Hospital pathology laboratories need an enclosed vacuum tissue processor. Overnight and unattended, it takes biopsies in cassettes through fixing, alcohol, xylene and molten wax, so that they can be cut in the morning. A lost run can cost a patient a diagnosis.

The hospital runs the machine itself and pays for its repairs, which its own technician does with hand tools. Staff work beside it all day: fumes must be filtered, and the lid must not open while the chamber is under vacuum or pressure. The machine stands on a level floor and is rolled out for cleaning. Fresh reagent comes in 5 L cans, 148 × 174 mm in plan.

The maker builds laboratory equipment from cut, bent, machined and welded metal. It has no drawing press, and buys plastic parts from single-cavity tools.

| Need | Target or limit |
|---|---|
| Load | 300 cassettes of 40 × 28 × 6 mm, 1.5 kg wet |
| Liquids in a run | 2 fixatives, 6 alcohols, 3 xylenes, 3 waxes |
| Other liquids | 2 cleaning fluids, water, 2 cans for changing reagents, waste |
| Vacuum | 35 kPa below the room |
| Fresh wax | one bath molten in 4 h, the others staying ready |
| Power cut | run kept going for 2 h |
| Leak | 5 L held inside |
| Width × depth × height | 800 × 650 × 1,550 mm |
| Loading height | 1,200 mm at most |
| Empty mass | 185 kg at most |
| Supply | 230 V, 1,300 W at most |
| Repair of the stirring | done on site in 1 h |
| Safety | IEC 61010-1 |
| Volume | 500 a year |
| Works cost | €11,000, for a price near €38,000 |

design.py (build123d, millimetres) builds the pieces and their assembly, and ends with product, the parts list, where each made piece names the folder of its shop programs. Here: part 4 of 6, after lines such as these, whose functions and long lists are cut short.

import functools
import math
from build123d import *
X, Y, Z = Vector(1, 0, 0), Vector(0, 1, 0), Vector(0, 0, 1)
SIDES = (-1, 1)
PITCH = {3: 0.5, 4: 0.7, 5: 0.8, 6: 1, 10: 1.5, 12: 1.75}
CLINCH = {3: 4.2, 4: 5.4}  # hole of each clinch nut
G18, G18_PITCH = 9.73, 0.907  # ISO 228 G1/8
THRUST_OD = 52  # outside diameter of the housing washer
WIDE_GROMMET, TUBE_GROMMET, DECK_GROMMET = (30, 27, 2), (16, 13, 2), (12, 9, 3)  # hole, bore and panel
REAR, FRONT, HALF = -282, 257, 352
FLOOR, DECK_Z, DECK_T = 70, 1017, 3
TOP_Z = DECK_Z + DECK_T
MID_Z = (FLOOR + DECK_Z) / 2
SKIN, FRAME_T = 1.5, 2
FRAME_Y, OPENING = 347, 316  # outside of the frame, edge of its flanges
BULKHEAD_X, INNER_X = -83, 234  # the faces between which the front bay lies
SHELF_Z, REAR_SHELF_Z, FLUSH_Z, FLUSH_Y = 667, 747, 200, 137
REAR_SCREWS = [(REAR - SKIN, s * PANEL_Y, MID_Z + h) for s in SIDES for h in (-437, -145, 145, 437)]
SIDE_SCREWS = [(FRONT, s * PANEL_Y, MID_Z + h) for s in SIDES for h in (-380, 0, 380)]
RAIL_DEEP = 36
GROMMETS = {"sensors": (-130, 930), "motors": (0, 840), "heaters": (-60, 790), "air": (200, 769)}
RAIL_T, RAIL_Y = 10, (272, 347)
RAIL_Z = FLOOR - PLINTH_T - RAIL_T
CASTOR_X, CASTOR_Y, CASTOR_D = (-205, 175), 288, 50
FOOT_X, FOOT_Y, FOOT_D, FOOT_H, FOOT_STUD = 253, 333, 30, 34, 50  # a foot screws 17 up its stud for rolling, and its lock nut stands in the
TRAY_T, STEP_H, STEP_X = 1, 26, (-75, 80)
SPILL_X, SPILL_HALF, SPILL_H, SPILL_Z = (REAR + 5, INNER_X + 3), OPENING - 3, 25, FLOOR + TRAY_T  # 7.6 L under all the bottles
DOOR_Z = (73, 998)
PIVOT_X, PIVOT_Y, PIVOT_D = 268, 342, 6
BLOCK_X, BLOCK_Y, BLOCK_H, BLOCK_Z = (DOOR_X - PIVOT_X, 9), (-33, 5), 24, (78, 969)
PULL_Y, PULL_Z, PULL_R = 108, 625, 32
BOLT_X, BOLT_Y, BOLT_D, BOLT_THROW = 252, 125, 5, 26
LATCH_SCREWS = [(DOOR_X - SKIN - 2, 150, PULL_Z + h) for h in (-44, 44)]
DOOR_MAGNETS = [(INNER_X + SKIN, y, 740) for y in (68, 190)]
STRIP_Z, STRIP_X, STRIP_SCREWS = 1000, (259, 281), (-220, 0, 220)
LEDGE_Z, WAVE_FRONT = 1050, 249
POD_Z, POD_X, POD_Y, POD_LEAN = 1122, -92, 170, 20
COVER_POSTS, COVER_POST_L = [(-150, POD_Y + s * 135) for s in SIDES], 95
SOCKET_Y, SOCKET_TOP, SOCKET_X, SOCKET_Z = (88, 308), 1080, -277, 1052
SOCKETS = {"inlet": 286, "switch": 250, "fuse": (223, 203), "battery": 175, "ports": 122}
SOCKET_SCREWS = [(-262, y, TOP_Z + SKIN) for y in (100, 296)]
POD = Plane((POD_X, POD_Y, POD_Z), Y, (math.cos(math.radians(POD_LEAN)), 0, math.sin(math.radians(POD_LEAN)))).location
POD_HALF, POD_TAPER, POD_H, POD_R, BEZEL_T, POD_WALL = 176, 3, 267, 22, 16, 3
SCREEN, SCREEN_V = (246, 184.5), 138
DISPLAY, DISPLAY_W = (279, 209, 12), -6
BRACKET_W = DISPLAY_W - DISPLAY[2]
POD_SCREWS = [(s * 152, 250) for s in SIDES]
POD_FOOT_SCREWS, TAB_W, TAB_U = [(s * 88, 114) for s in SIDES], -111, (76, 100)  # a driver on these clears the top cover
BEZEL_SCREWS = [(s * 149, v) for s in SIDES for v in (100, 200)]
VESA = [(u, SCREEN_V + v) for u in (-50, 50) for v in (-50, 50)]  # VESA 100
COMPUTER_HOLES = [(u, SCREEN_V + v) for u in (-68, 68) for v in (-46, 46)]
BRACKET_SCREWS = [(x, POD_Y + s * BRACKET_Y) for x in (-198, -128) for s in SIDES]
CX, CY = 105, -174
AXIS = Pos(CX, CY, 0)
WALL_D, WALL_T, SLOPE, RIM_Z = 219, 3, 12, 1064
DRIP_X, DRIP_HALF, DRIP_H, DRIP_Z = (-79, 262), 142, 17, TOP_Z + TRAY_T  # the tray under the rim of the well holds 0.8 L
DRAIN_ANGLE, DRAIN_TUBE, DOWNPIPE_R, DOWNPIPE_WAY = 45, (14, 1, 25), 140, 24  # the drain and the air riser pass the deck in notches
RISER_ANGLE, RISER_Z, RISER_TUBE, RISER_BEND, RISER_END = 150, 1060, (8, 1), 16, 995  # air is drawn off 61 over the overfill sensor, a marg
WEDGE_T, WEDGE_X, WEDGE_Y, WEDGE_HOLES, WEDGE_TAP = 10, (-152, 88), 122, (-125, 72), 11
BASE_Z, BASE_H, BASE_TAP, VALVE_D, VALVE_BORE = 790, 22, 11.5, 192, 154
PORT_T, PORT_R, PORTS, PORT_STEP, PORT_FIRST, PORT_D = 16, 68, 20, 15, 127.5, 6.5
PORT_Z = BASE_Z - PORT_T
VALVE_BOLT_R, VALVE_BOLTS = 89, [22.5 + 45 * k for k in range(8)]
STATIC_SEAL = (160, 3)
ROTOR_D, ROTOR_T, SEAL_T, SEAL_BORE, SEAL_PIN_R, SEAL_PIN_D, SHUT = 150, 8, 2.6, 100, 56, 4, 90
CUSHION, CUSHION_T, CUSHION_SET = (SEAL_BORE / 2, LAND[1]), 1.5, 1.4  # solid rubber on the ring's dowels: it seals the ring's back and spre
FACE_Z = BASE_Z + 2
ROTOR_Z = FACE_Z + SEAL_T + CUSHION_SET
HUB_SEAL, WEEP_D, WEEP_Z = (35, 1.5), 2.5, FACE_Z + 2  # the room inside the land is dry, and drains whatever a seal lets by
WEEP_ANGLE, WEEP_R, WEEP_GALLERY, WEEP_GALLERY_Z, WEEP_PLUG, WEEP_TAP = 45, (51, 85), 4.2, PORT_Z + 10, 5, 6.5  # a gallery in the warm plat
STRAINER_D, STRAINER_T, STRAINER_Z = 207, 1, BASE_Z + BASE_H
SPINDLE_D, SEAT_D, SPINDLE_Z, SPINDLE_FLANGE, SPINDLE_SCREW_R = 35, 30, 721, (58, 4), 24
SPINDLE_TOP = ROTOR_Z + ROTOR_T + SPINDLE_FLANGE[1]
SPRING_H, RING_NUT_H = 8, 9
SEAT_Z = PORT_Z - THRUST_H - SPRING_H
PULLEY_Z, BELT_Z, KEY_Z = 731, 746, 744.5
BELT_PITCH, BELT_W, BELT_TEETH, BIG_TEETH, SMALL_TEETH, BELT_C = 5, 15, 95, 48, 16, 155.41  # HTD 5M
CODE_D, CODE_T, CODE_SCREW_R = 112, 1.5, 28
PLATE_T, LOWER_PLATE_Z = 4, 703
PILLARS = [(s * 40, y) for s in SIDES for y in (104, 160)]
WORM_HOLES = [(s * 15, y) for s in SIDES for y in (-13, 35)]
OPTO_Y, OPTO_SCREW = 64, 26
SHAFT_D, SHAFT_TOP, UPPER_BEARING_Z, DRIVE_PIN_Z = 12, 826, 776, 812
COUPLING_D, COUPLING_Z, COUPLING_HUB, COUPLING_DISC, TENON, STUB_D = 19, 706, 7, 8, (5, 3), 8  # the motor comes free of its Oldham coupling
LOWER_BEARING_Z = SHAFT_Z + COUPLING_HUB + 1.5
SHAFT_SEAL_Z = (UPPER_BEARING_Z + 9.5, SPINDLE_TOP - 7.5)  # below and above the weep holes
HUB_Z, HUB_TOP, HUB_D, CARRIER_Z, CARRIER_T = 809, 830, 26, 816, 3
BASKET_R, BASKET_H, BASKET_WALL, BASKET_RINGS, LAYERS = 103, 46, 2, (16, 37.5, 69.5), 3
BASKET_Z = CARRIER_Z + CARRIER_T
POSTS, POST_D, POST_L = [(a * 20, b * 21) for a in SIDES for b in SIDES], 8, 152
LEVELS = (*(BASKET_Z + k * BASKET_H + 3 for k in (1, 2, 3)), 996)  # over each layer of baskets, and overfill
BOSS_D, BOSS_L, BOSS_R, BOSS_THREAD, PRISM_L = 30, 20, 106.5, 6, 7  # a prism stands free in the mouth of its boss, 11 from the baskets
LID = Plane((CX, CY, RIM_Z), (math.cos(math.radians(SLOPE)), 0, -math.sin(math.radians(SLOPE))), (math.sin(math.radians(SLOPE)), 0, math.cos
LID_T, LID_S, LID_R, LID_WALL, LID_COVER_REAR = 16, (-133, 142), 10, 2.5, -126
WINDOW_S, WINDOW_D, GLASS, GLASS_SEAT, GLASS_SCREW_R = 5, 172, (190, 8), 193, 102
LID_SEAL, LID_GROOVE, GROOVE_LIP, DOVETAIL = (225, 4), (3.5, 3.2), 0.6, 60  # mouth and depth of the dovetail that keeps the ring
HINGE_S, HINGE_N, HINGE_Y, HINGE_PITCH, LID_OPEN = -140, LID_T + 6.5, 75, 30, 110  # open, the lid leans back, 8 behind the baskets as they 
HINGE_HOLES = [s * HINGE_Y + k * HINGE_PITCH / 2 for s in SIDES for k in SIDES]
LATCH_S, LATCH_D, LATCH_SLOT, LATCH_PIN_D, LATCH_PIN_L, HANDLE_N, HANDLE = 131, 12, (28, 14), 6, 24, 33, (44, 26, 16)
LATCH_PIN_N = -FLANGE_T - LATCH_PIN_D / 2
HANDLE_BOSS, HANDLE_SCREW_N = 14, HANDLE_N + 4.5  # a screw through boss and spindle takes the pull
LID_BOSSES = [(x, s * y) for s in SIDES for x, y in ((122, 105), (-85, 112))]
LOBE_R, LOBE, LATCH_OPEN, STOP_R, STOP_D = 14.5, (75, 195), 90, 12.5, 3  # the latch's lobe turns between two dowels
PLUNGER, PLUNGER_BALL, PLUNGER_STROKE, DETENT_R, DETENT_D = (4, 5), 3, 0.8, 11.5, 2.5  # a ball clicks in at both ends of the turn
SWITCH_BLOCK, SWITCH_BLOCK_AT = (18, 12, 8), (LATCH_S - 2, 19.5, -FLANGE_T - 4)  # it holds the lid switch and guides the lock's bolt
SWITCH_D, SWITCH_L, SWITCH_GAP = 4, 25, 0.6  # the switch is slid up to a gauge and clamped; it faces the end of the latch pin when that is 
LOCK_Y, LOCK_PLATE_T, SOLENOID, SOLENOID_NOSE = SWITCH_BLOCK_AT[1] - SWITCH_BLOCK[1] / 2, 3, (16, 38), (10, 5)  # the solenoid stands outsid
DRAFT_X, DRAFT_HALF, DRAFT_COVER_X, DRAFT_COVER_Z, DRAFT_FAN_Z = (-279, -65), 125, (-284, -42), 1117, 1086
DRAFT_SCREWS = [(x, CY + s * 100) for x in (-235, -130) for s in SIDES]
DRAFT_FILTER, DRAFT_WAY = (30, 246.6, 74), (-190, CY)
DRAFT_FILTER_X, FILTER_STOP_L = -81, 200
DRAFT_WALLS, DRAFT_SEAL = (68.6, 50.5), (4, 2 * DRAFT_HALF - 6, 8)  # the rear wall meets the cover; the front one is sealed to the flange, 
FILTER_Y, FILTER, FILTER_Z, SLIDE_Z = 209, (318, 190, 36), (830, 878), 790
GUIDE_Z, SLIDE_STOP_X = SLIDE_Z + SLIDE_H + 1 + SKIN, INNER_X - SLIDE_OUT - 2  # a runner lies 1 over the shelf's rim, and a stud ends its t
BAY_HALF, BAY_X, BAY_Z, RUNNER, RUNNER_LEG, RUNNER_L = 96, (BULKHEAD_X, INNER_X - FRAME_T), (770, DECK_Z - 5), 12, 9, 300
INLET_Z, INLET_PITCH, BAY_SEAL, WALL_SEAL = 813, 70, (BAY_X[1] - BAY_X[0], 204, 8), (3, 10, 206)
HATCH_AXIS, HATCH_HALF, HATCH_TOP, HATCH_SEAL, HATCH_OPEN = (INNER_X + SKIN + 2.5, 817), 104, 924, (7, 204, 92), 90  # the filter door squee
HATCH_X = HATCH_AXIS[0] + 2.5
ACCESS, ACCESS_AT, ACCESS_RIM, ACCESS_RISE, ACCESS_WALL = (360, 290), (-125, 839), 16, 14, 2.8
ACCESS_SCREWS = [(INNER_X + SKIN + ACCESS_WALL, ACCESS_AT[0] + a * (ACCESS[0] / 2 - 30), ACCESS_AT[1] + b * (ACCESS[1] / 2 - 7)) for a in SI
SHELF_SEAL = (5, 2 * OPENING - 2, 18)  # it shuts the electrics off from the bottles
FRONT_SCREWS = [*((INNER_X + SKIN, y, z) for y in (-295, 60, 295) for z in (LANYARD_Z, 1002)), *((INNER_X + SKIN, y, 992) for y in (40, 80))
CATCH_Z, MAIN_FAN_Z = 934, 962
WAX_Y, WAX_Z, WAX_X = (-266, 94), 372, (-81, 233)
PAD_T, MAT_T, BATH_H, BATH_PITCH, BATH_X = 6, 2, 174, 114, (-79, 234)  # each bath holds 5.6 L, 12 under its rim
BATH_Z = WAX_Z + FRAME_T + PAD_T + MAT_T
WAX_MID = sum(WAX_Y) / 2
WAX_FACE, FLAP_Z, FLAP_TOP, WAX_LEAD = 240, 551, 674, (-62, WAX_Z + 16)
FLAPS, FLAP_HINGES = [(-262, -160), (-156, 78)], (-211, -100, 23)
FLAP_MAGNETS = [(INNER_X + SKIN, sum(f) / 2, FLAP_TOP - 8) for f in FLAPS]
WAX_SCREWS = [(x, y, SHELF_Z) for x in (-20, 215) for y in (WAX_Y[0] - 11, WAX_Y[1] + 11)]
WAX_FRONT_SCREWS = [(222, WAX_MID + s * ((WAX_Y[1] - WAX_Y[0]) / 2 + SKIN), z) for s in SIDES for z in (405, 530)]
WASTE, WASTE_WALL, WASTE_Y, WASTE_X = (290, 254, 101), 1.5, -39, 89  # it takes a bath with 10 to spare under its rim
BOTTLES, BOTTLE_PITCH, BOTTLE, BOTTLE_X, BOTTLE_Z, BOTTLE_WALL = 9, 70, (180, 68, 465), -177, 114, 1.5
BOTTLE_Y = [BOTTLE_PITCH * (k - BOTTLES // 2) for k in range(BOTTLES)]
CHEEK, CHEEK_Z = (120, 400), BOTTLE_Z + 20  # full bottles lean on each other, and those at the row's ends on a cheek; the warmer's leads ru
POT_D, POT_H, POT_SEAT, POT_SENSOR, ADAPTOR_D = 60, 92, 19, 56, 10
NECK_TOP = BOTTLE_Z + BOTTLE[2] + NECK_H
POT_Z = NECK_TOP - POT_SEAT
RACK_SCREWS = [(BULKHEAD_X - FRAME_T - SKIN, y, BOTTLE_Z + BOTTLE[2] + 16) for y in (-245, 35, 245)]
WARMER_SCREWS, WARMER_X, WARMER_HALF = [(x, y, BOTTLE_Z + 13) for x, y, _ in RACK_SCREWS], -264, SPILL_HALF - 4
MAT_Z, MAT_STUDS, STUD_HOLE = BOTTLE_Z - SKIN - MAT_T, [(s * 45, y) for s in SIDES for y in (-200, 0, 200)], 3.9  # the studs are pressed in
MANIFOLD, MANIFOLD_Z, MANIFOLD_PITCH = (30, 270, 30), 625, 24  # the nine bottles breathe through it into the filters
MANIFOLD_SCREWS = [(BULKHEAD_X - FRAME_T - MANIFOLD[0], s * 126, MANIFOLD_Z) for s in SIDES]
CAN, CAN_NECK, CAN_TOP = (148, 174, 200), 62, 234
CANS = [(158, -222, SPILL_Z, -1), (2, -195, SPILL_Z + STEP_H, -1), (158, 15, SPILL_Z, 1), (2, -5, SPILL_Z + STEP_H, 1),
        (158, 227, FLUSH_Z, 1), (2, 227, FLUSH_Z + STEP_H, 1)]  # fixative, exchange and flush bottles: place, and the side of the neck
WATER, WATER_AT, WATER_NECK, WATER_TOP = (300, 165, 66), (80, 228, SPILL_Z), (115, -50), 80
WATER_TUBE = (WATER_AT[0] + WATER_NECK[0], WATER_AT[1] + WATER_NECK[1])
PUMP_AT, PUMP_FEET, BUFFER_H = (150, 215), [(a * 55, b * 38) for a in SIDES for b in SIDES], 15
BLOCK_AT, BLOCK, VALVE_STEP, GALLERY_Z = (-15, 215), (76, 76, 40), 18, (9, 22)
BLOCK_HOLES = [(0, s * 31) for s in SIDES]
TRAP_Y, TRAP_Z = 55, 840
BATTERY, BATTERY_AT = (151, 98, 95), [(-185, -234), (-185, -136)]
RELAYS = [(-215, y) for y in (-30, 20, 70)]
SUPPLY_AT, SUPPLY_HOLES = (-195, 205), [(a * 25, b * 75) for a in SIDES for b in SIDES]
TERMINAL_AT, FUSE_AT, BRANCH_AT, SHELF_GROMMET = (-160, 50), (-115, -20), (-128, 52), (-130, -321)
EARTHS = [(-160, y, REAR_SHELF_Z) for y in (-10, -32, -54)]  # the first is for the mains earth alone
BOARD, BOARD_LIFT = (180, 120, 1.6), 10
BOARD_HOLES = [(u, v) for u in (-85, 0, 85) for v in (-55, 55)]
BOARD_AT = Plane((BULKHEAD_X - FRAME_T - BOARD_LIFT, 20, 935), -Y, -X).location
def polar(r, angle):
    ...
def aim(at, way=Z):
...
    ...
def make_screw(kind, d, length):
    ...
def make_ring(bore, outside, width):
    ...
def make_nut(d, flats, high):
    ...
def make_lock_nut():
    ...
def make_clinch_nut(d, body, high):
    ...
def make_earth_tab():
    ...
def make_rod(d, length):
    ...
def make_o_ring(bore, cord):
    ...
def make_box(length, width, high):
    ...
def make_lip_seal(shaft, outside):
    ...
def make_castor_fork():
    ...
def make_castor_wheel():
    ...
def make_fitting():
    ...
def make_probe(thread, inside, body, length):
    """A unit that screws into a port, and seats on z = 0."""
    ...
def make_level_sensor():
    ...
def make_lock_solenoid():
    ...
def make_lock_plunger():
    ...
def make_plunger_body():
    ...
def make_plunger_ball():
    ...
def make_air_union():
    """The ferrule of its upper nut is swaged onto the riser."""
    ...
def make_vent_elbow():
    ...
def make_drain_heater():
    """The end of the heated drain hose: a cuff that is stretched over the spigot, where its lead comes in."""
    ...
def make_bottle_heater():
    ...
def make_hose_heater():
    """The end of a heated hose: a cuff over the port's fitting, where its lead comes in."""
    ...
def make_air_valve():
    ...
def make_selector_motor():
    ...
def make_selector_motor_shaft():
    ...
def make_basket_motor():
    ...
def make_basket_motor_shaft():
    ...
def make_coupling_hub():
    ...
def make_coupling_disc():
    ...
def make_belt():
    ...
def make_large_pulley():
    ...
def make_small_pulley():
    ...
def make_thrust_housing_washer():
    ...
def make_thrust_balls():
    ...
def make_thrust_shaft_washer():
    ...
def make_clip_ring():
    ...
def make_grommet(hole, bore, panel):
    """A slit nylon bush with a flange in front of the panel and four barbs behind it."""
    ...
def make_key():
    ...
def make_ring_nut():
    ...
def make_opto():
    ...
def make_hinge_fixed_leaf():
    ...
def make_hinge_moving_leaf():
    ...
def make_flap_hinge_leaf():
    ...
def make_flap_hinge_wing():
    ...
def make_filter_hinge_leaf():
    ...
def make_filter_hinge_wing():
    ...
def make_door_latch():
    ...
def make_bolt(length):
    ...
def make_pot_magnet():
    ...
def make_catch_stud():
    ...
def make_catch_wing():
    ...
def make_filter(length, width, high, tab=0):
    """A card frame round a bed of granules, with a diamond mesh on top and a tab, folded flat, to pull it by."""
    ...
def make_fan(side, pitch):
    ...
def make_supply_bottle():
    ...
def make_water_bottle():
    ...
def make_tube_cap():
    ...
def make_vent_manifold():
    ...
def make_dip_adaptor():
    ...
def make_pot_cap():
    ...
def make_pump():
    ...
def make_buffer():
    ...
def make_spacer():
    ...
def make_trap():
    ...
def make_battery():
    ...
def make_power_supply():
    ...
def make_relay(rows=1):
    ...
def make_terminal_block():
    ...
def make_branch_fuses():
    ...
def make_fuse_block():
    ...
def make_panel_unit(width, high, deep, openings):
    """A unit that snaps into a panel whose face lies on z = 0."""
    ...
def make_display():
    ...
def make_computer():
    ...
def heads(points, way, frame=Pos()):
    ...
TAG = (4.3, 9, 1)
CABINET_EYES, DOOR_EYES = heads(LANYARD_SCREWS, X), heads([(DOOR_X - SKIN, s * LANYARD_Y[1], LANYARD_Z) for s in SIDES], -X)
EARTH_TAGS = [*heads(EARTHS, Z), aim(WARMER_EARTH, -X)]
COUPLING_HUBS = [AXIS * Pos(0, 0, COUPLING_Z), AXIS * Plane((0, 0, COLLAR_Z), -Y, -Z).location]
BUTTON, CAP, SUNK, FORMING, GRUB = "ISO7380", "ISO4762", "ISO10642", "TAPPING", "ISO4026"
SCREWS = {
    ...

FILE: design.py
    "Foot stud": (GRUB, 12, FOOT_STUD, heads([(FOOT_X, s * FOOT_Y, RAIL_Z + RAIL_T - 0.5 - FOOT_STUD) for s in SIDES], -Z)),
    "Access screw": (BUTTON, 4, 8, heads(ACCESS_SCREWS, X)),
    "Manifold screw": (BUTTON, 4, 35, heads(MANIFOLD_SCREWS, -X)),
    "Rear panel screw": (BUTTON, 4, 8, heads(REAR_SCREWS, -X)),
    "Side panel screw": (BUTTON, 4, 6, heads(SIDE_SCREWS, X)),
    "Front panel screw": (BUTTON, 4, 6, heads(FRONT_SCREWS, X)),
    "Lanyard screw": (BUTTON, 4, 8, [eye * Pos(0, 0, TAG[2]) for eye in CABINET_EYES]),
    "Door eye screw": (BUTTON, 4, 6, [eye * Pos(0, 0, TAG[2]) for eye in DOOR_EYES]),
    "Wax case screw": (BUTTON, 4, 8, heads(WAX_SCREWS, Z)),
    "Wax front screw": (BUTTON, 4, 6, [aim(p, Y if p[1] > 0 else -Y) for p in WAX_FRONT_SCREWS]),
    "Rack screw": (BUTTON, 4, 6, heads(RACK_SCREWS, -X)),
    "Warmer screw": (BUTTON, 4, 6, heads(WARMER_SCREWS, -X)),
    "Main fan screw": (BUTTON, 4, 30, heads(MAIN_FAN_SCREWS, -X)),
    "Downdraft fan screw": (BUTTON, 4, 35, heads(DRAFT_FAN_SCREWS, -X)),
    "Downdraft screw": (BUTTON, 4, 40, heads(at_height(DRAFT_SCREWS, LEDGE_Z + SKIN), Z)),
    "Trap screw": (BUTTON, 4, 8, heads(TRAP_SCREWS, -X)),
    "Valve block screw": (CAP, 4, 45, heads(at_height(shifted(BLOCK_HOLES, BLOCK_AT), SHELF_Z + BLOCK[2]), Z)),
    "Pump screw": (BUTTON, 4, 8, heads(at_height(shifted(PUMP_FEET, PUMP_AT), SHELF_Z + BUFFER_H + 3), Z)),
    "Strap screw": (BUTTON, 4, 6, heads(at_height(STRAP_SCREWS, REAR_SHELF_Z + SKIN), Z)),
    "Relay screw": (BUTTON, 4, 8, heads(at_height(RELAY_SCREWS, REAR_SHELF_Z + 3), Z)),
    "Terminal screw": (BUTTON, 4, 10, heads(at_height(TERMINAL_SCREWS, REAR_SHELF_Z + 4), Z)),
    "Earth screw": (BUTTON, 4, 8, [tag * Pos(0, 0, TAG[2]) for tag in EARTH_TAGS]),
    "Supply screw": (BUTTON, 4, 6, heads(at_height(shifted(SUPPLY_HOLES, SUPPLY_AT), REAR_SHELF_Z - FRAME_T), -Z)),
    "Board screw": (BUTTON, 3, 6, heads(at_height(BOARD_HOLES, BOARD[2]), Z, BOARD_AT)),
    "Socket screw": (BUTTON, 4, 8, heads(SOCKET_SCREWS, Z)),
    "Display screw": (BUTTON, 4, 6, heads(at_height(VESA, BRACKET_W - FRAME_T), -Z, POD)),
    "Computer screw": (BUTTON, 3, 6, heads(at_height(COMPUTER_HOLES, BRACKET_W - 9.6), -Z, POD)),
    "Bezel screw": (FORMING, 3.5, 13, heads(at_height(BEZEL_SCREWS, BRACKET_W - FRAME_T), -Z, POD)),
    "Pod screw": (FORMING, 3.5, 13, heads(at_height(POD_SCREWS, -BEZEL_T - POD_WALL), -Z, POD)),
    "Pod foot screw": (BUTTON, 4, 8, heads(at_height(POD_FOOT_SCREWS, TAB_W - POD_WALL), -Z, POD)),
    "Bracket screw": (FORMING, 3.5, 16, heads(at_height(BRACKET_SCREWS, POD_Z + FRAME_T), Z)),
    "Top cover screw": (BUTTON, 4, 16, heads(at_height(COVER_POSTS, POD_Z), Z)),
    "Strip screw": (FORMING, 3.5, 13, heads([(sum(STRIP_X) / 2, y, TOP_Z) for y in STRIP_SCREWS], Z)),
    "Left fascia screw": (FORMING, 3.5, 13, heads(fascia_screws(-1), -X)),
    "Right fascia screw": (FORMING, 3.5, 13, heads(fascia_screws(1), -X)),
    "Left block screw": (BUTTON, 4, 12, heads(block_screws(-1), -X)),
    "Right block screw": (BUTTON, 4, 12, heads(block_screws(1), -X)),
    "Latch screw": (BUTTON, 3, 6, heads(LATCH_SCREWS, -X)),
    "Wedge screw": (CAP, 6, 12, heads(WEDGE_SCREWS, -Z)),
    "Valve screw": (CAP, 5, 25, heads([(*polar(VALVE_BOLT_R, a), PORT_Z) for a in VALVE_BOLTS[:1] + VALVE_BOLTS[3:]], -Z, AXIS)),
    "Plate screw": (CAP, 5, 30, heads(at_height(PLATE_BOLTS, PORT_Z - PLATE_T), -Z, AXIS)),
    "Rotor screw": (BUTTON, 4, 8, heads(at_height(SPINDLE_SCREWS, SPINDLE_TOP), Z, AXIS)),
    "Disc screw": (CAP, 3, 6, heads([(0, s * CODE_SCREW_R, PULLEY_Z - CODE_T) for s in SIDES], -Z, AXIS)),
    "Stepper screw": (CAP, 5, 10, heads(at_height(NEMA_HOLES, PORT_Z - PLATE_T), -Z, AXIS)),
    "Upper pillar screw": (CAP, 5, 12, heads(at_height(PILLARS, PORT_Z), Z, AXIS)),
    "Lower pillar screw": (CAP, 5, 12, heads(at_height(PILLARS, LOWER_PLATE_Z), -Z, AXIS)),
    "Gearbox screw": (CAP, 4, 8, heads(at_height(WORM_HOLES, LOWER_PLATE_Z + PLATE_T), Z, AXIS)),
    "Opto screw": (CAP, 3, 10, heads([(s * OPTO_SCREW, OPTO_Y, LOWER_PLATE_Z) for s in SIDES], -Z, AXIS)),
    "Shaft set screw": (GRUB, 4, 6, [hub * aim((0, -STUB_FLAT - 6, COUPLING_HUB / 2), -Y) for hub in COUPLING_HUBS]),
    "Pulley set screw": (GRUB, 4, 6, heads([(0, BELT_C + 11, BELT_Z + 14.5)], Y, AXIS)),
    "Weep plug": (GRUB, 5, WEEP_PLUG, heads([(*polar(VALVE_D / 2 - 0.2, WEEP_ANGLE), WEEP_GALLERY_Z)], Vector(*polar(1, WEEP_ANGLE)), AXIS)),
    "Switch screw": (GRUB, 3, 6, heads([(LATCH_S, SWITCH_BLOCK_AT[1], LATCH_PIN_N + SWITCH_D / 2 + 6)], Z, LID)),
    "Handle screw": (GRUB, 3, 12, heads([(LATCH_S - 6, 0, HANDLE_SCREW_N)], -X, LID)),
    "Glass screw": (BUTTON, 4, 8, heads(at_height(GLASS_SCREWS, LID_T + FRAME_T), Z, LID)),
    "Lid cover screw": (FORMING, 3.5, 13, heads(at_height(LID_BOSSES, LID_T - 5), -Z, LID)),
    "Hinge screw": (SUNK, 5, 30, heads([(HINGE_S - HINGE_PITCH / 2, y, LID_T + 6) for y in HINGE_HOLES], Z, LID)),
    "Lid screw": (SUNK, 5, 16, heads([(HINGE_S + HINGE_PITCH / 2, y, LID_T + 6) for y in HINGE_HOLES], Z, LID)),
}


def screws(name):
    kind, d, length, places = SCREWS[name]
    return copies(make_screw(kind, d, length), places)


def copies(piece, places):
    return [place * piece for place in places]


def spots(points, turn=Rot()):
    return [Pos(*p) * turn for p in points]


OVER = Rot(180, 0, 0)
LATCH_AT = LID * Pos(LATCH_S, 0, 0)
BALL_N = LID_T + SHIM[2] - math.sqrt(PLUNGER_BALL ** 2 - DETENT_D ** 2) / 2
SWITCH_AT = LID * aim((LATCH_S, LATCH_PIN_L / 2 + SWITCH_GAP, LATCH_PIN_N), Y)
HINGE_AT = [LID * Pos(HINGE_S, s * HINGE_Y, HINGE_N) for s in SIDES]
FLAP_HINGE_AT = [Pos(WAX_FACE + 2.5, y, FLAP_Z) for y in FLAP_HINGES]
THRUST_AT = AXIS * Pos(0, 0, PORT_Z) * OVER
STEPPER_AT = AXIS * Pos(0, BELT_C, PORT_Z)
BLOCK_PLACE = Pos(*BLOCK_AT, SHELF_Z)
BLOCK_MOUTHS = [BLOCK_PLACE * aim(at, -way) for at, way, _ in BLOCK_PORTS]
POTS = [(BOTTLE_X, BOTTLE_Y[k], POT_Z) for k in (0, -1)]
NECKS = [*((BOTTLE_X, y, NECK_TOP) for y in BOTTLE_Y), *((x, y + s * CAN_NECK, z + CAN_TOP) for x, y, z, s in CANS), (*WATER_TUBE, SPILL_Z + WATER_TOP)]
CAPS = [Pos(*at) * Rot(0, 0, -math.copysign(90, at[1])) for at in NECKS[1:BOTTLES - 1]] + spots(NECKS[BOTTLES:])  # a rear bottle's vent faces the middle of the row
ELBOWS = [Plane((x + POT_D / 2 - POT_SPOT[1], y, z + POT_VENT[1]), Z, X).location for x, y, z in POTS]
OUTLETS = [*heads([(*polar(PORT_R, a), PORT_Z) for a in PORT_ANGLES], -Z, AXIS), aim((*WEEP, PORT_Z), -Z)]
HEATED = (*WAX_PORTS, PORTS)  # the outlets that have a heated hose; the last is the weep
MAT_AT, SPIGOT_Z = Pos(BOTTLE_X, 0, MAT_Z), DRIP_Z - DRAIN_TUBE[2]
CATCH_AT = Plane((INNER_X + SKIN, FILTER_Y, CATCH_Z), Y, X).location
HATCH_AT = Pos(HATCH_AXIS[0], FILTER_Y, HATCH_AXIS[1])


def beyond(name, grip):
    """Where the screws of this name come out of what they clamp."""
    return [place * Pos(0, 0, -grip) * OVER for place in SCREWS[name][3]]


# Clinch nuts carry the threads in sheet: the M4 and the M3 ones of each sheet
SIDE_NUTS = beyond("Deck screw", DECK_T + FRAME_T) + beyond("Rear panel screw", 2 * SKIN + FRAME_T) + beyond("Side panel screw", SKIN + FRAME_T)
FRONT_NUTS, RAIL_NUTS = beyond("Front panel screw", SKIN + FRAME_T), beyond("Rail screw", DECK_T + FRAME_T)
NUTS = {
    **{f"Frame side-{k}": [nut for nut in SIDE_NUTS if s * nut.position.Y > 0] for k, s in enumerate(SIDES, 1)},
    "Bulkhead-1": heads([(BULKHEAD_X, y, z) for _, y, z in MAIN_FAN_SCREWS + RACK_SCREWS + WARMER_SCREWS + MANIFOLD_SCREWS], X) + [nut for nut in RAIL_NUTS if nut.position.X < 0],
    "Middle shelf-1": heads(at_height(shifted(PUMP_FEET, PUMP_AT) + shifted(BLOCK_HOLES, BLOCK_AT), SHELF_Z - FRAME_T), -Z) + [nut for nut in FRONT_NUTS if nut.position.Z < CATCH_Z]
    + beyond("Lanyard screw", TAG[2] + SKIN + FRAME_T),
    "Rear shelf-1": heads([(*p[:2], REAR_SHELF_Z - FRAME_T) for p in STRAP_SCREWS + RELAY_SCREWS + TERMINAL_SCREWS + EARTHS], -Z),
    "Top rail-1": [nut for nut in FRONT_NUTS + RAIL_NUTS if nut.position.Z > CATCH_Z and nut.position.X > 0],
    "Front panel-1": beyond("Access screw", ACCESS_WALL + SKIN),
    "Screen bracket-1": beyond("Pod foot screw", POD_WALL + FRAME_T),
    "Warmer plate-1": beyond("Earth screw", TAG[2] + SKIN)[3:],
    "Deck-1": heads([(*p[:2], DECK_Z) for p in DRAFT_SCREWS + COVER_POSTS + SOCKET_SCREWS], -Z),
    "Wax case-1": beyond("Wax case screw", 2 * FRAME_T) + beyond("Wax front screw", SKIN + FRAME_T),
    **{f"{side} door pan-1": [nut] for side, nut in zip(("Left", "Right"), beyond("Door eye screw", TAG[2] + SKIN))},
}
SMALL_NUTS = {"Front panel-1": heads([(INNER_X, y, z) for _, y, z in [*DOOR_MAGNETS, CATCH_AT.position]], -X), "Right door pan-1": beyond("Latch screw", 2 + SKIN)}
EARTH_TABS = {
    "Chamber wall-1": AXIS * Plane((*polar(WALL_D / 2, 160), 1005), -Z, polar(1, 160)).location,
    "Tray runner-1": Plane((RUNNER_X, -30, 600), Z, -X).location,
    "Front panel-1": Plane((INNER_X, 70, 800), -Y, -X).location,
    "Rear panel-1": Plane((REAR, -60, 900), -Z, X).location,
    "Socket panel-1": Plane((-263, 250, TOP_Z + SKIN), -Y, Z).location,
    "Spill tray-1": Plane((WARMER_X - 6, -200, SPILL_Z), -Y, Z).location,
    "Wax case-1": Plane((60, WAX_Y[0], 590), Z, -Y).location,
    "Wax front-1": Plane((222, WAX_Y[0] - SKIN, 470), Z, -Y).location,
}


def socket_at(y):
    return Plane((SOCKET_X, y, SOCKET_Z), -Y, -X).location


if __name__ == "__main__":
    assembly = Compound(children=[
        Pos() * make_plinth(),  # Plinth-1
        *copies(make_castor_rail(), [Pos(0, 0, RAIL_Z + RAIL_T / 2) * turn for turn in (OVER, Rot())]),  # Castor rail
        *copies(make_castor_fork(), spots((x, s * CASTOR_Y, RAIL_Z) for s in SIDES for x in CASTOR_X)),  # Castor fork
        *copies(make_castor_wheel(), [aim((x - 17, s * CASTOR_Y + k * 5.5, CASTOR_D / 2), k * Y) for s in SIDES for x in CASTOR_X for k in SIDES]),  # Castor wheel
        *copies(make_foot(), spots((FOOT_X, s * FOOT_Y, 0) for s in SIDES)),  # Foot
        *copies(make_nut(12, 18, 6), spots((FOOT_X, s * FOOT_Y, FOOT_H) for s in SIDES)),  # Foot nut
        Pos() * make_spill_tray(),  # Spill tray-1
        *copies(make_spill_tray_end(), spots((0, s * (SPILL_HALF - 1.5 * TRAY_T), FLOOR) for s in SIDES)),  # Spill tray end
        Pos(0, -100, SPILL_Z) * make_bottle_step(),  # Bottle step-1
        *copies(make_frame_side(), [Pos(0, 0, MID_Z) * turn for turn in (OVER, Rot())]),  # Frame side
        *copies(make_end_cheek(), [Pos(BOTTLE_X, s * OPENING, CHEEK_Z) * Rot(0, 0, 90 - 90 * s) for s in SIDES]),  # End cheek
        Pos() * make_bulkhead(),  # Bulkhead-1
        Pos() * make_middle_shelf(),  # Middle shelf-1
        Pos() * make_rear_shelf(),  # Rear shelf-1
        Pos(REAR + SKIN + FRAME_T - SHELF_SEAL[0] / 2, 0, REAR_SHELF_Z - 23) * make_shelf_seal(),  # Shelf seal-1
        Pos() * make_flush_shelf(),  # Flush shelf-1
        Pos(0, CANS[-1][1] + 6, FLUSH_Z) * make_flush_step(),  # Flush step-1
        Pos() * make_top_rail(),  # Top rail-1
        *copies(make_filter_wall(), [Pos(sum(BAY_X) / 2, FILTER_Y + s * BAY_HALF, sum(BAY_Z) / 2) * Rot(0, 0, 90 - 90 * s) for s in SIDES]),  # Filter wall
        *copies(make_filter_runner(), [Pos(75, FILTER_Y + s * BAY_HALF, z) * Rot(0, 0, 90 + 90 * s) for s in SIDES for z in (SLIDE_Z, GUIDE_Z, *FILTER_Z)]),  # Filter runner
        Pos() * make_deck(),  # Deck-1
        Pos(BAY_X[1] - BAY_SEAL[0] / 2, FILTER_Y, DECK_Z - BAY_SEAL[2]) * make_bay_seal(),  # Bay seal-1
        *copies(make_wall_seal(), spots((INNER_X - FRAME_T + WALL_SEAL[0] / 2, FILTER_Y + s * (BAY_HALF + 8), DECK_Z - RAIL_DEEP - WALL_SEAL[2]) for s in SIDES)),  # Wall seal
        *copies(make_clinch_nut(4, 7.9, 2), sum(NUTS.values(), [])),  # Clinch nut
        *copies(make_clinch_nut(3, 6.3, 1.5), sum(SMALL_NUTS.values(), [])),  # Small clinch nut
        *copies(make_side_panel(), [Pos(0, 0, MID_Z) * turn for turn in (OVER, Rot())]),  # Side panel
        Pos() * make_rear_panel(),  # Rear panel-1
        Pos() * make_front_panel(),  # Front panel-1
        Plane((INNER_X + SKIN, *ACCESS_AT), Y, X).location * make_access_cover(),  # Access cover-1
        HATCH_AT * make_filter_hinge_leaf(),  # Filter hinge leaf-1
        HATCH_AT * make_filter_hinge_wing(),  # Filter hinge wing-1
        Pos() * make_filter_door(),  # Filter door-1
        Pos(HATCH_X - HATCH_SEAL[0] / 2, FILTER_Y, FILTER_Z[0]) * make_filter_door_seal(),  # Filter door seal-1
        Pos() * make_trim_strip(),  # Trim strip-1
        Pos() * make_top_cover(),  # Top cover-1
        *copies(make_spacer(), spots(at_height(COVER_POSTS, TOP_Z))),  # Cover spacer
        Pos() * make_left_door_pan(),  # Left door pan-1
        Pos() * make_right_door_pan(),  # Right door pan-1
        Pos() * make_left_upper_fascia(),  # Left upper fascia-1
        Pos() * make_left_lower_fascia(),  # Left lower fascia-1
        Pos() * make_right_upper_fascia(),  # Right upper fascia-1
        Pos() * make_right_lower_fascia(),  # Right lower fascia-1
        *copies(make_door_block(), [Pos(PIVOT_X, s * PIVOT_Y, z + BLOCK_H / 2) * Rot(90 - 90 * s, 0, 0) for s in SIDES for z in BLOCK_Z]),  # Door block
        *copies(make_lower_pivot_pin(), spots((PIVOT_X, s * PIVOT_Y, FLOOR) for s in SIDES)),  # Lower pivot pin
        *copies(make_upper_pivot_pin(), spots((PIVOT_X, s * PIVOT_Y, TOP_Z) for s in SIDES)),  # Upper pivot pin
        *copies(make_nut(8, 13, 4), spots((PIVOT_X, s * PIVOT_Y, TOP_Z) for s in SIDES)),  # Pivot nut
        Pos() * make_door_latch(),  # Door latch-1
        Pos(BOLT_X, BOLT_Y, PULL_Z + 1) * make_bolt(DOOR_Z[1] - PULL_Z),  # Upper bolt-1
        Pos(BOLT_X, BOLT_Y, PULL_Z - 1) * OVER * make_bolt(PULL_Z - DOOR_Z[0]),  # Lower bolt-1
        *copies(make_pot_magnet(), heads(DOOR_MAGNETS, X)),  # Door magnet
        *copies(make_ring(*TAG), CABINET_EYES + DOOR_EYES),  # Lanyard eye
        POD * make_bezel(),  # Bezel-1
        POD * make_pod_back(),  # Pod back-1
        POD * make_screen_bracket(),  # Screen bracket-1
        POD * Pos(0, SCREEN_V, DISPLAY_W) * make_display(),  # Display-1
        *copies(make_ring(3, CLINCH[3], 8), heads(at_height(COMPUTER_HOLES, BRACKET_W), -Z, POD)),  # Computer standoff
        POD * Pos(0, SCREEN_V, BRACKET_W - 8) * Rot(0, 180, 0) * make_computer(),  # Computer-1
        AXIS * make_chamber_wall(),  # Chamber wall-1
        AXIS * make_chamber_base(),  # Chamber base-1
        LID * make_chamber_flange(),  # Chamber flange-1
        *copies(make_chamber_wedge(), spots((CX, CY + s * WEDGE_Y, 0) for s in SIDES)),  # Chamber wedge
        LID * Pos(*SWITCH_BLOCK_AT) * make_switch_block(),  # Switch block-1
        Pos() * make_drip_tray(),  # Drip tray-1
        Pos(0, CY - DRIP_HALF + 1.5 * TRAY_T, TOP_Z) * make_drip_tray_end(),  # Drip tray end-1
        Pos(0, CY + DRIP_HALF - LOCK_PLATE_T / 2, TOP_Z) * make_lock_plate(),  # Lock plate-1
        Pos(*DRAIN, SPIGOT_Z) * make_drain_spigot(),  # Drain spigot-1
        Pos(*DRAIN, SPIGOT_Z) * make_drain_heater(),  # Drain heater-1
        AXIS * Pos(0, 0, STRAINER_Z) * make_strainer(),  # Strainer-1
        *copies(make_wall_boss(), [AXIS * wall_port(*p) for p in WALL_PORTS]),  # Wall boss
        *copies(make_level_sensor(), [AXIS * wall_port(180, z) * Pos(0, 0, BOSS_L) for z in LEVELS]),  # Level sensor
        AXIS * Rot(0, 0, RISER_ANGLE) * make_air_riser(),  # Air riser-1

        Pos(*RISER, RISER_END) * make_air_union(),  # Air fitting-1
        AXIS * make_chamber_heater(),  # Chamber heater-1
        AXIS * make_chamber_jacket(),  # Chamber jacket-1
        AXIS * make_port_plate(),  # Port plate-1
        AXIS * make_valve_heater(),  # Valve heater-1
        AXIS * Pos(0, 0, BASE_Z - GROOVE[2] / 2) * make_o_ring(*STATIC_SEAL),  # Static seal-1
        AXIS * Pos(0, 0, FACE_Z - 7.5) * make_lip_seal(SPINDLE_D, 47),  # Rotor seal-1
        AXIS * Pos(0, 0, PORT_Z + 0.5) * make_ring(SPINDLE_D + 0.06, 39, 10),  # Spindle bush-1
        *copies(make_fitting(), OUTLETS),  # Port fitting
        *copies(make_hose_heater(), [OUTLETS[k] for k in HEATED]),  # Hose heater
        AXIS * Pos(0, 0, FACE_Z) * make_port_seal(),  # Port seal-1
        AXIS * Pos(0, 0, ROTOR_Z - (CUSHION_SET + CUSHION_T) / 2) * make_port_cushion(),  # Port cushion-1
        AXIS * Pos(0, 0, ROTOR_Z + (HUB_GROOVE[1] + ROTOR_T) / 2) * make_o_ring(*HUB_SEAL),  # Hub seal-1
        AXIS * Pos(0, 0, ROTOR_Z) * make_rotor(),  # Rotor-1
        *copies(make_rod(SEAL_PIN_D, 8), heads(at_height(SEAL_PINS, ROTOR_Z + ROTOR_TAP), -Z, AXIS)),  # Seal dowel
        AXIS * make_spindle(),  # Spindle-1
        THRUST_AT * make_thrust_housing_washer(),  # Thrust washer-1
        THRUST_AT * make_thrust_balls(),  # Thrust balls-1
        THRUST_AT * make_thrust_shaft_washer(),  # Thrust race-1
        AXIS * Pos(0, 0, SEAT_Z) * make_ring(36, THRUST_OD, SPRING_H),  # Wave spring-1
        AXIS * Pos(SEAT_D / 2 - KEYWAYS[0], 0, KEY_Z) * make_key(),  # Key-1
        AXIS * make_large_pulley(),  # Large pulley-1
        AXIS * Pos(0, 0, PULLEY_Z - RING_NUT_H) * make_ring_nut(),  # Ring nut-1
        AXIS * Pos(0, 0, PULLEY_Z - CODE_T) * make_code_disc(),  # Code disc-1
        AXIS * Pos(0, 0, BELT_Z) * Rot(0, 0, 90) * make_belt(),  # Belt-1
        AXIS * Pos(0, BELT_C, BELT_Z) * make_small_pulley(),  # Small pulley-1
        STEPPER_AT * make_selector_motor(),  # Selector motor-1
        STEPPER_AT * make_selector_motor_shaft(),  # Selector motor shaft-1
        AXIS * Pos(0, 0, PORT_Z - PLATE_T) * make_selector_plate(),  # Selector plate-1
        *copies(make_pillar(), heads(at_height(PILLARS, LOWER_PLATE_Z + PLATE_T), Z, AXIS)),  # Pillar
        AXIS * Pos(0, 0, LOWER_PLATE_Z) * make_motor_plate(),  # Motor plate-1
        AXIS * Pos(0, OPTO_Y, LOWER_PLATE_Z + PLATE_T) * make_opto(),  # Position sensor-1
        AXIS * Pos(0, 0, LOWER_PLATE_Z) * make_basket_motor(),  # Basket motor-1
        AXIS * Pos(0, 0, LOWER_PLATE_Z) * make_basket_motor_shaft(),  # Basket motor shaft-1
        *copies(make_coupling_hub(), COUPLING_HUBS),  # Coupling hub
        AXIS * Pos(0, 0, COUPLING_Z + COUPLING_HUB + COUPLING_DISC / 2) * make_coupling_disc(),  # Coupling disc-1
        AXIS * make_basket_shaft(),  # Basket shaft-1
        AXIS * Pos(0, 0, UPPER_BEARING_Z) * make_ring(SHAFT_D, 17.1, 8),  # Upper bearing inner-1
        AXIS * Pos(0, 0, UPPER_BEARING_Z) * make_ring(17.7, 28, 8),  # Upper bearing outer-1
        AXIS * Pos(0, 0, LOWER_BEARING_Z) * make_ring(SHAFT_D, 14.9, 5),  # Lower bearing inner-1
        AXIS * Pos(0, 0, LOWER_BEARING_Z) * make_ring(15.4, 21, 5),  # Lower bearing outer-1
        *copies(make_clip_ring(), [AXIS * Pos(0, 0, CLIP_SEAT[1]), LATCH_AT * Pos(0, 0, LATCH_CLIP[1])]),  # Circlip
        *copies(make_lip_seal(SHAFT_D, 28), [AXIS * Pos(0, 0, z) for z in SHAFT_SEAL_Z]),  # Shaft seal
        AXIS * aim((-12, 0, DRIVE_PIN_Z), X) * make_rod(3, 24),  # Drive pin-1
        AXIS * make_carrier_hub(),  # Carrier hub-1
        AXIS * make_carrier_handle(),  # Carrier handle-1
        AXIS * Pos(0, 0, CARRIER_Z) * make_carrier_disc(),  # Carrier disc-1
        *copies(make_carrier_post(), heads(at_height(POSTS, CARRIER_Z), Z, AXIS)),  # Carrier post
        *copies(make_basket(), [AXIS * Pos(0, 0, BASKET_Z + k * BASKET_H) * Rot(0, 0, a) for k in range(LAYERS) for a in (0, 180)]),  # Basket
        AXIS * Pos(0, 0, BASKET_Z + LAYERS * BASKET_H) * make_basket_cover(),  # Basket cover-1
        LID * make_lid_frame(),  # Lid frame-1
        LID * Pos(0, 0, LID_GROOVE[1] / 2) * make_o_ring(*LID_SEAL),  # Lid seal-1
        *copies(make_glass_gasket(), heads([(WINDOW_S, 0, n) for n in (GLASS_N, LID_T - GASKET_T)], Z, LID)),  # Glass gasket
        LID * Pos(WINDOW_S, 0, GLASS_N + GASKET_SET) * make_rod(*GLASS),  # Window-1
        LID * Pos(WINDOW_S, 0, GLASS_N + GASKET_SET + GLASS[1] / 2) * make_o_ring(GLASS[0] - 0.5, 2),  # Window seal-1
        LID * Pos(WINDOW_S, 0, LID_T) * make_glass_ring(),  # Glass ring-1
        LID * make_lid_cover(),  # Lid cover-1
        *copies(make_rod(STOP_D, 10), heads(at_height(LATCH_STOPS, LID_T - STOP_DEEP), Z, LID)),  # Latch stop
        LATCH_AT * Pos(-DETENT_R, 0, PLUNGER_N) * make_plunger_body(),  # Plunger body-1
        LATCH_AT * Pos(-DETENT_R, 0, BALL_N) * make_plunger_ball(),  # Plunger ball-1
        SWITCH_AT * make_rod(SWITCH_D, SWITCH_L),  # Lid switch-1
        SOLENOID_AT * make_lock_solenoid(),  # Lock solenoid-1
        SOLENOID_AT * make_lock_plunger(),  # Lock plunger-1
        LOCK_AT * make_lock_bolt(),  # Lock bolt-1
        *copies(make_hinge_bar(), [LID * Pos(HINGE_S - HINGE_PITCH / 2, s * HINGE_Y, 0) for s in SIDES]),  # Hinge bar
        *copies(make_hinge_fixed_leaf(), HINGE_AT),  # Hinge fixed leaf
        *copies(make_hinge_moving_leaf(), HINGE_AT),  # Hinge moving leaf
        LATCH_AT * make_latch_spindle(),  # Latch spindle-1
        LATCH_AT * Pos(0, 0, LID_T) * make_ring(*SHIM),  # Latch shim-1
        LATCH_AT * aim((0, 0, LATCH_PIN_N), Y) * make_latch_pin(),  # Latch pin-1
        LATCH_AT * Pos(0, 0, HANDLE_N) * make_lid_handle(),  # Lid handle-1
        Pos() * make_downdraft_box(),  # Downdraft box-1
        Pos(DRAFT_X[1] + DRAFT_SEAL[0] / 2, CY, LEDGE_Z + DRAFT_WALLS[1] - DRAFT_SEAL[2]) * make_downdraft_seal(),  # Downdraft seal-1
        Pos() * make_downdraft_cover(),  # Downdraft cover-1
        pull_seat() * make_finger_pull(),  # Finger pull-1
        Plane((DRAFT_X[0] + SKIN, CY, DRAFT_FAN_Z), Y, X).location * make_fan(60, 50),  # Downdraft fan-1
        *copies(make_lock_nut(), beyond("Downdraft fan screw", SKIN + 25)),  # Fan nut
        *copies(make_filter_stop(), [Plane((DRAFT_FILTER_X + (s - 1) * DRAFT_FILTER[0] / 2 + s * 0.3, CY, LEDGE_Z + SKIN), s * Y, -Z).location for s in SIDES]),  # Filter stop
        Plane((DRAFT_FILTER_X, CY, LEDGE_Z + SKIN + DRAFT_FILTER[2] / 2), Y, -X).location * make_filter(*DRAFT_FILTER[1:], DRAFT_FILTER[0]),  # Downdraft filter-1
        Pos(BULKHEAD_X + FILTER[0] / 2, FILTER_Y, FILTER_Z[0]) * make_filter(*FILTER, 16),  # Charcoal filter-1
        Pos(BULKHEAD_X + FILTER[0] / 2, FILTER_Y, FILTER_Z[1]) * make_filter(*FILTER, 16),  # Formaldehyde filter-1
        Pos(0, FILTER_Y, SLIDE_Z) * make_pull_out_shelf(),  # Pull-out shelf-1
        aim((SLIDE_STOP_X, FILTER_Y, SLIDE_Z + SKIN), -Z) * make_rod(4, 10),  # Shelf stop-1
        CATCH_AT * make_catch_stud(),  # Catch stud-1
        CATCH_AT * make_catch_wing(),  # Catch wing-1
        Plane((BULKHEAD_X - FRAME_T - 25, FILTER_Y, MAIN_FAN_Z), Y, X).location * make_fan(92, 82.5),  # Main fan-1
        Pos() * make_wax_case(),  # Wax case-1
        Pos() * make_wax_front(),  # Wax front-1
        Pos(0, WAX_MID, WAX_Z + FRAME_T) * make_floor_pad(),  # Floor pad-1
        *copies(make_side_pad(), spots((sum(BATH_X) / 2 + 5, WAX_MID + s * (BATH_HALF + SIDE_PAD[1] / 2), BATH_Z) for s in SIDES)),  # Side pad
        Pos(sum(BATH_X) / 2, WAX_MID, BATH_Z - MAT_T) * make_box(300, 2 * BATH_HALF, MAT_T),  # Wax heater-1
        Pos(0, WAX_MID, BATH_Z) * make_wax_trough(),  # Wax trough-1
        *copies(make_wax_partition(), spots((0, WAX_MID + (k - 1.5) * BATH_PITCH, BATH_Z) for k in range(4))),  # Wax partition
        Pos(0, WASTE_Y, BATH_Z + BATH_H) * make_tray_runner(),  # Tray runner-1
        Pos(WASTE_X, WASTE_Y, BATH_Z + BATH_H + SKIN + 0.15) * make_waste_tray(),  # Waste tray-1
        Pos() * make_wax_flap(),  # Wax flap-1
        Pos() * make_waste_flap(),  # Waste flap-1
        *copies(make_flap_hinge_leaf(), FLAP_HINGE_AT),  # Flap hinge leaf
        *copies(make_flap_hinge_wing(), FLAP_HINGE_AT),  # Flap hinge wing
        *copies(make_rod(10, 3), heads(FLAP_MAGNETS, X)),  # Flap magnet
        Pos() * make_warmer_plate(),  # Warmer plate-1
        MAT_AT * make_bottle_heater(),  # Bottle heater-1
        MAT_AT * make_heater_clamp(),  # Heater clamp-1
        *copies(make_rod(4, 12), heads(at_height(MAT_STUDS, MAT_T + SKIN), -Z, MAT_AT)),  # Heater stud
        *copies(make_lock_nut(), heads(at_height(MAT_STUDS, -SKIN), -Z, MAT_AT)),  # Heater nut
        *copies(make_hidden_bottle(), spots((BOTTLE_X, y, BOTTLE_Z) for y in BOTTLE_Y)),  # Hidden bottle
        Pos() * make_bottle_rack(),  # Bottle rack-1
        *copies(make_float_pot(), spots(POTS)),  # Float pot
        *copies(make_ring(*FLOAT), spots((x, y, z + POT_FLOOR) for x, y, z in POTS)),  # Float
        *copies(make_probe(SENSOR_D, 2 * SENSOR_D, 8, 13), heads([(x - POT_D / 2, y, z + POT_SENSOR) for x, y, z in POTS], -X)),  # Float sensor
        *copies(make_dip_adaptor(), heads([(x, y, z + POT_SEAT) for x, y, z in POTS], -Z)),  # Dip tube adaptor
        *copies(make_pot_cap(), spots((x, y, z + POT_H) for x, y, z in POTS)),  # Pot cap
        *copies(make_vent_elbow(), ELBOWS),  # Vent fitting
        Pos(BULKHEAD_X - FRAME_T, 0, MANIFOLD_Z) * make_vent_manifold(),  # Vent manifold-1
        *copies(make_supply_bottle(), [Pos(x, y, z) * Rot(0, 0, 90 - 90 * s) for x, y, z, s in CANS]),  # Supply bottle
        Pos(*WATER_AT) * make_water_bottle(),  # Water bottle-1
        *copies(make_tube_cap(), CAPS),  # Tube cap
        Pos(*PUMP_AT, SHELF_Z + BUFFER_H) * make_pump(),  # Pump-1
        *copies(make_buffer(), spots(at_height(shifted(PUMP_FEET, PUMP_AT), SHELF_Z))),  # Pump mount
        BLOCK_PLACE * make_valve_block(),  # Valve block-1
        *copies(make_air_valve(), heads(at_height(VALVES[::2], BLOCK[2]), Z, BLOCK_PLACE)),  # Air valve
        *copies(make_air_valve(), heads(at_height(VALVES[1::2], BLOCK[2]), Z, BLOCK_PLACE)),  # Vent valve
        *copies(make_fitting(), BLOCK_MOUTHS[:4]),  # Block fitting
        BLOCK_MOUTHS[4] * make_probe(G18, 6, 19, 36),  # Pressure sensor-1
        *copies(make_probe(G18, 6, 14, 22), BLOCK_MOUTHS[5:7]),  # Relief valve
        BLOCK_MOUTHS[7] * make_probe(G18, 6, 14, 22),  # Vacuum breaker-1
        Pos(BULKHEAD_X, TRAP_Y, TRAP_Z) * make_trap(),  # Trap-1
        *copies(make_battery(), spots(at_height(BATTERY_AT, REAR_SHELF_Z))),  # Battery
        Pos() * make_battery_strap(),  # Battery strap-1
        Pos(*SUPPLY_AT, REAR_SHELF_Z) * make_power_supply(),  # Power supply-1
        *copies(make_relay(), spots(at_height(RELAYS[::2], REAR_SHELF_Z))),  # Relay
        Pos(*RELAYS[1], REAR_SHELF_Z) * make_relay(2),  # Wax relay-1
        Pos(*TERMINAL_AT, REAR_SHELF_Z) * make_terminal_block(),  # Terminal block-1
        Pos(*FUSE_AT, REAR_SHELF_Z) * make_fuse_block(),  # Battery fuse-1
        Pos(*BRANCH_AT, REAR_SHELF_Z) * make_branch_fuses(),  # Branch fuses-1
        *copies(make_ring(*TAG), EARTH_TAGS),  # Earth tag
        *copies(make_earth_tab(), EARTH_TABS.values()),  # Earth tab
        *copies(make_ring(3, CLINCH[3], BOARD_LIFT + FRAME_T), heads(at_height(BOARD_HOLES, -BOARD_LIFT - FRAME_T), Z, BOARD_AT)),  # Board standoff
        BOARD_AT * make_control_board(),  # Control board-1
        *copies(make_grommet(*WIDE_GROMMET), [*heads([(BULKHEAD_X, y, z) for y, z in GROMMETS.values()], X), Pos(*SHELF_GROMMET, REAR_SHELF_Z), Pos(*DRAIN, SHELF_Z)]),  # Grommet
        *copies(make_grommet(*TUBE_GROMMET), [*spots(at_height(SHELF_WAYS, SHELF_Z)), aim((WAX_LEAD[0], WAX_Y[0], WAX_LEAD[1]), -Y)]),  # Tube grommet
        *copies(make_grommet(*DECK_GROMMET), spots(at_height([SWITCH_WAY, DRAFT_WAY], TOP_Z))),  # Deck grommet
        Pos() * make_socket_panel(),  # Socket panel-1
        socket_at(SOCKETS["inlet"]) * make_panel_unit(32.2, 24.7, 28, [(0, 28, 20, 17)]),  # Mains inlet-1
        socket_at(SOCKETS["switch"]) * make_panel_unit(22, 30, 28, [(0, 17, 25, 1)]),  # Mains switch-1
        *copies(make_panel_unit(12.5, 12.5, 34, [(0, 8, 1.5, 1.5)]), [socket_at(y) for y in SOCKETS["fuse"]]),  # Fuse holder
        socket_at(SOCKETS["battery"]) * make_panel_unit(20, 20, 28, [(0, 11, 13, 1)]),  # Battery switch-1
        socket_at(SOCKETS["ports"]) * make_panel_unit(56, 22, 28, [(-17, 12, 14, 12), (0, 6, 13, 12), (17, 12, 12, 10)]),  # Data ports-1
        *screws("Frame screw"),  # Frame screw
        *screws("Deck screw"),  # Deck screw
        *screws("Rail screw"),  # Rail screw
        *screws("Foot stud"),  # Foot stud
        *screws("Access screw"),  # Access screw
        *screws("Manifold screw"),  # Manifold screw
        *screws("Rear panel screw"),  # Rear panel screw
        *screws("Side panel screw"),  # Side panel screw
        *screws("Front panel screw"),  # Front panel screw
        *screws("Lanyard screw"),  # Lanyard screw
        *screws("Door eye screw"),  # Door eye screw
        *screws("Wax case screw"),  # Wax case screw
        *screws("Wax front screw"),  # Wax front screw
        *screws("Rack screw"),  # Rack screw
        *screws("Warmer screw"),  # Warmer screw
        *screws("Main fan screw"),  # Main fan screw
        *screws("Downdraft fan screw"),  # Downdraft fan screw
        *screws("Downdraft screw"),  # Downdraft screw
        *screws("Trap screw"),  # Trap screw
        *screws("Valve block screw"),  # Valve block screw
        *screws("Pump screw"),  # Pump screw
        *screws("Strap screw"),  # Strap screw
        *screws("Relay screw"),  # Relay screw
        *screws("Terminal screw"),  # Terminal screw
        *screws("Earth screw"),  # Earth screw
        *screws("Supply screw"),  # Supply screw
        *screws("Board screw"),  # Board screw
        *screws("Socket screw"),  # Socket screw
        *screws("Display screw"),  # Display screw
        *screws("Computer screw"),  # Computer screw
        *screws("Bezel screw"),  # Bezel screw
        *screws("Pod screw"),  # Pod screw
        *screws("Pod foot screw"),  # Pod foot screw
        *screws("Bracket screw"),  # Bracket screw
        *screws("Top cover screw"),  # Top cover screw
        *screws("Strip screw"),  # Strip screw
        *screws("Left fascia screw"),  # Left fascia screw
        *screws("Right fascia screw"),  # Right fascia screw
        *screws("Left block screw"),  # Left block screw
        *screws("Right block screw"),  # Right block screw
        *screws("Latch screw"),  # Latch screw
        *screws("Wedge screw"),  # Wedge screw
        *screws("Valve screw"),  # Valve screw
        *screws("Plate screw"),  # Plate screw
        *screws("Rotor screw"),  # Rotor screw
        *screws("Disc screw"),  # Disc screw
        *screws("Stepper screw"),  # Stepper screw
        *screws("Upper pillar screw"),  # Upper pillar screw
        *screws("Lower pillar screw"),  # Lower pillar screw
        *screws("Gearbox screw"),  # Gearbox screw
        *screws("Opto screw"),  # Opto screw
        *screws("Shaft set screw"),  # Shaft set screw
        *screws("Pulley set screw"),  # Pulley set screw
        *screws("Weep plug"),  # Weep plug
        *screws("Switch screw"),  # Switch screw
        *screws("Handle screw"),  # Handle screw
        *screws("Glass screw"),  # Glass screw
        *screws("Lid cover screw"),  # Lid cover screw
        *screws("Hinge screw"),  # Hinge screw
        *screws("Lid screw"),  # Lid screw
    ])

    def each(name, first=1, last=None):
        """The copies of a piece: all of a kind of screw, or first to last."""
        return [f"{name}-{k}" for k in range(first, (last or (len(SCREWS[name][3]) if name in SCREWS else first)) + 1)]

    def ones(*names):
        return [copy for name in names for copy in each(name)]

    def made(name, material, finish, **more):
        return {name: {"folder": name.lower().replace(" ", "_").replace("-", "_"), "material": material, "finish": finish, **more}}

    def bought(name, what, finish=None, material=None, grams=None, **more):
        return {name: {k: v for k, v in {"bought": what, "finish": finish, "material": material, "grams": grams, **more}.items() if v is not None}}

    def thread(d, points, way, depth, pitch=None, male=False):
        return [{"male": male, "d": d, "pitch": pitch or PITCH[d], "from": list(Vector(p)), "to": list(Vector(p) + way * depth)} for p in points]

    def stud(d, depth, pitch=None, z=0, way=-Z):
        return thread(d, [(0, 0, z)], way, depth, pitch, True)

    def put(what, way=Z, travel=60, **more):
        return {"put": [what] if isinstance(what, str) else what, "from": list(way), "travel": travel, **more}

    def lead(what, *moves):
        return {"put": [what] if isinstance(what, str) else what, "path": [list(m) for m in moves]}

    def group(name, *steps):
        return {"group": name, "steps": [s for step_ in steps for s in (step_ if isinstance(step_, list) else [step_])]}

    def by_direction(placed, travel):
        """A step for each direction from which these copies go in."""
        ways = {}
        for copy, place in placed:
            ways.setdefault(tuple(round(v, 4) for v in Plane(place).z_dir), []).append(copy)
        return [put(group_, way, travel) for way, group_ in ways.items()]

    def drive(name):
        return by_direction(zip(each(name), SCREWS[name][3]), SCREWS[name][2] + 4)

    def numbered(name, table):
        """The sheet, the copy's name and the place of each nut in a table."""
        return [(sheet, f"{name}-{k}", place) for k, (sheet, place) in enumerate(((sheet, place) for sheet, places in table.items() for place in places), 1)]

    CLINCHED = numbered("Clinch nut", NUTS) + numbered("Small clinch nut", SMALL_NUTS)
    TABS = numbered("Earth tab", {sheet: [place] for sheet, place in EARTH_TABS.items()})

    def fitted(sheet):
        """The steps that lay a sheet down and give it its clinch nuts and earth tab."""
        return [put(sheet), *by_direction([(copy, place) for holder, copy, place in CLINCHED + TABS if holder == sheet], 5)]

    def nuts_of(sheet):
        return [copy for holder, copy, _ in CLINCHED if holder == sheet]

    def joined(how, piece, *others):
        return [[other, piece, how] for other in others]

    def run(d, finish, *points):
        """A cable or tube from point to point, its corners rounded to a little over three diameters."""
        points = [Vector(p) for p in points]
        ways = [(b - a).normalized() for a, b in zip(points, points[1:])]
        through = [(points[0], ways[0])]
        for corner, before, after in zip(points[1:], ways, ways[1:]):
            back = 3.1 * d * math.tan(math.radians(before.get_angle(after)) / 2)
            through += [(corner - before * back, before), (corner + after * back, after)] if back > 0.5 else []
        return {"d": d, "finish": finish, "through": [["frame", [round(v, 1) for v in p], [round(v, 3) for v in w]] for p, w in [*through, (points[-1], ways[-1])]]}

    def tube(port, z, *points):
        x, y, _ = OUTLETS[port].position
        if port in HEATED:
            return run(12, "black rubber", (x, y, PORT_Z - 21.2), (x, y, z), *points)
        return run(8, "white plastic", (x, y, PORT_Z - 6), (x, y, z), *points)
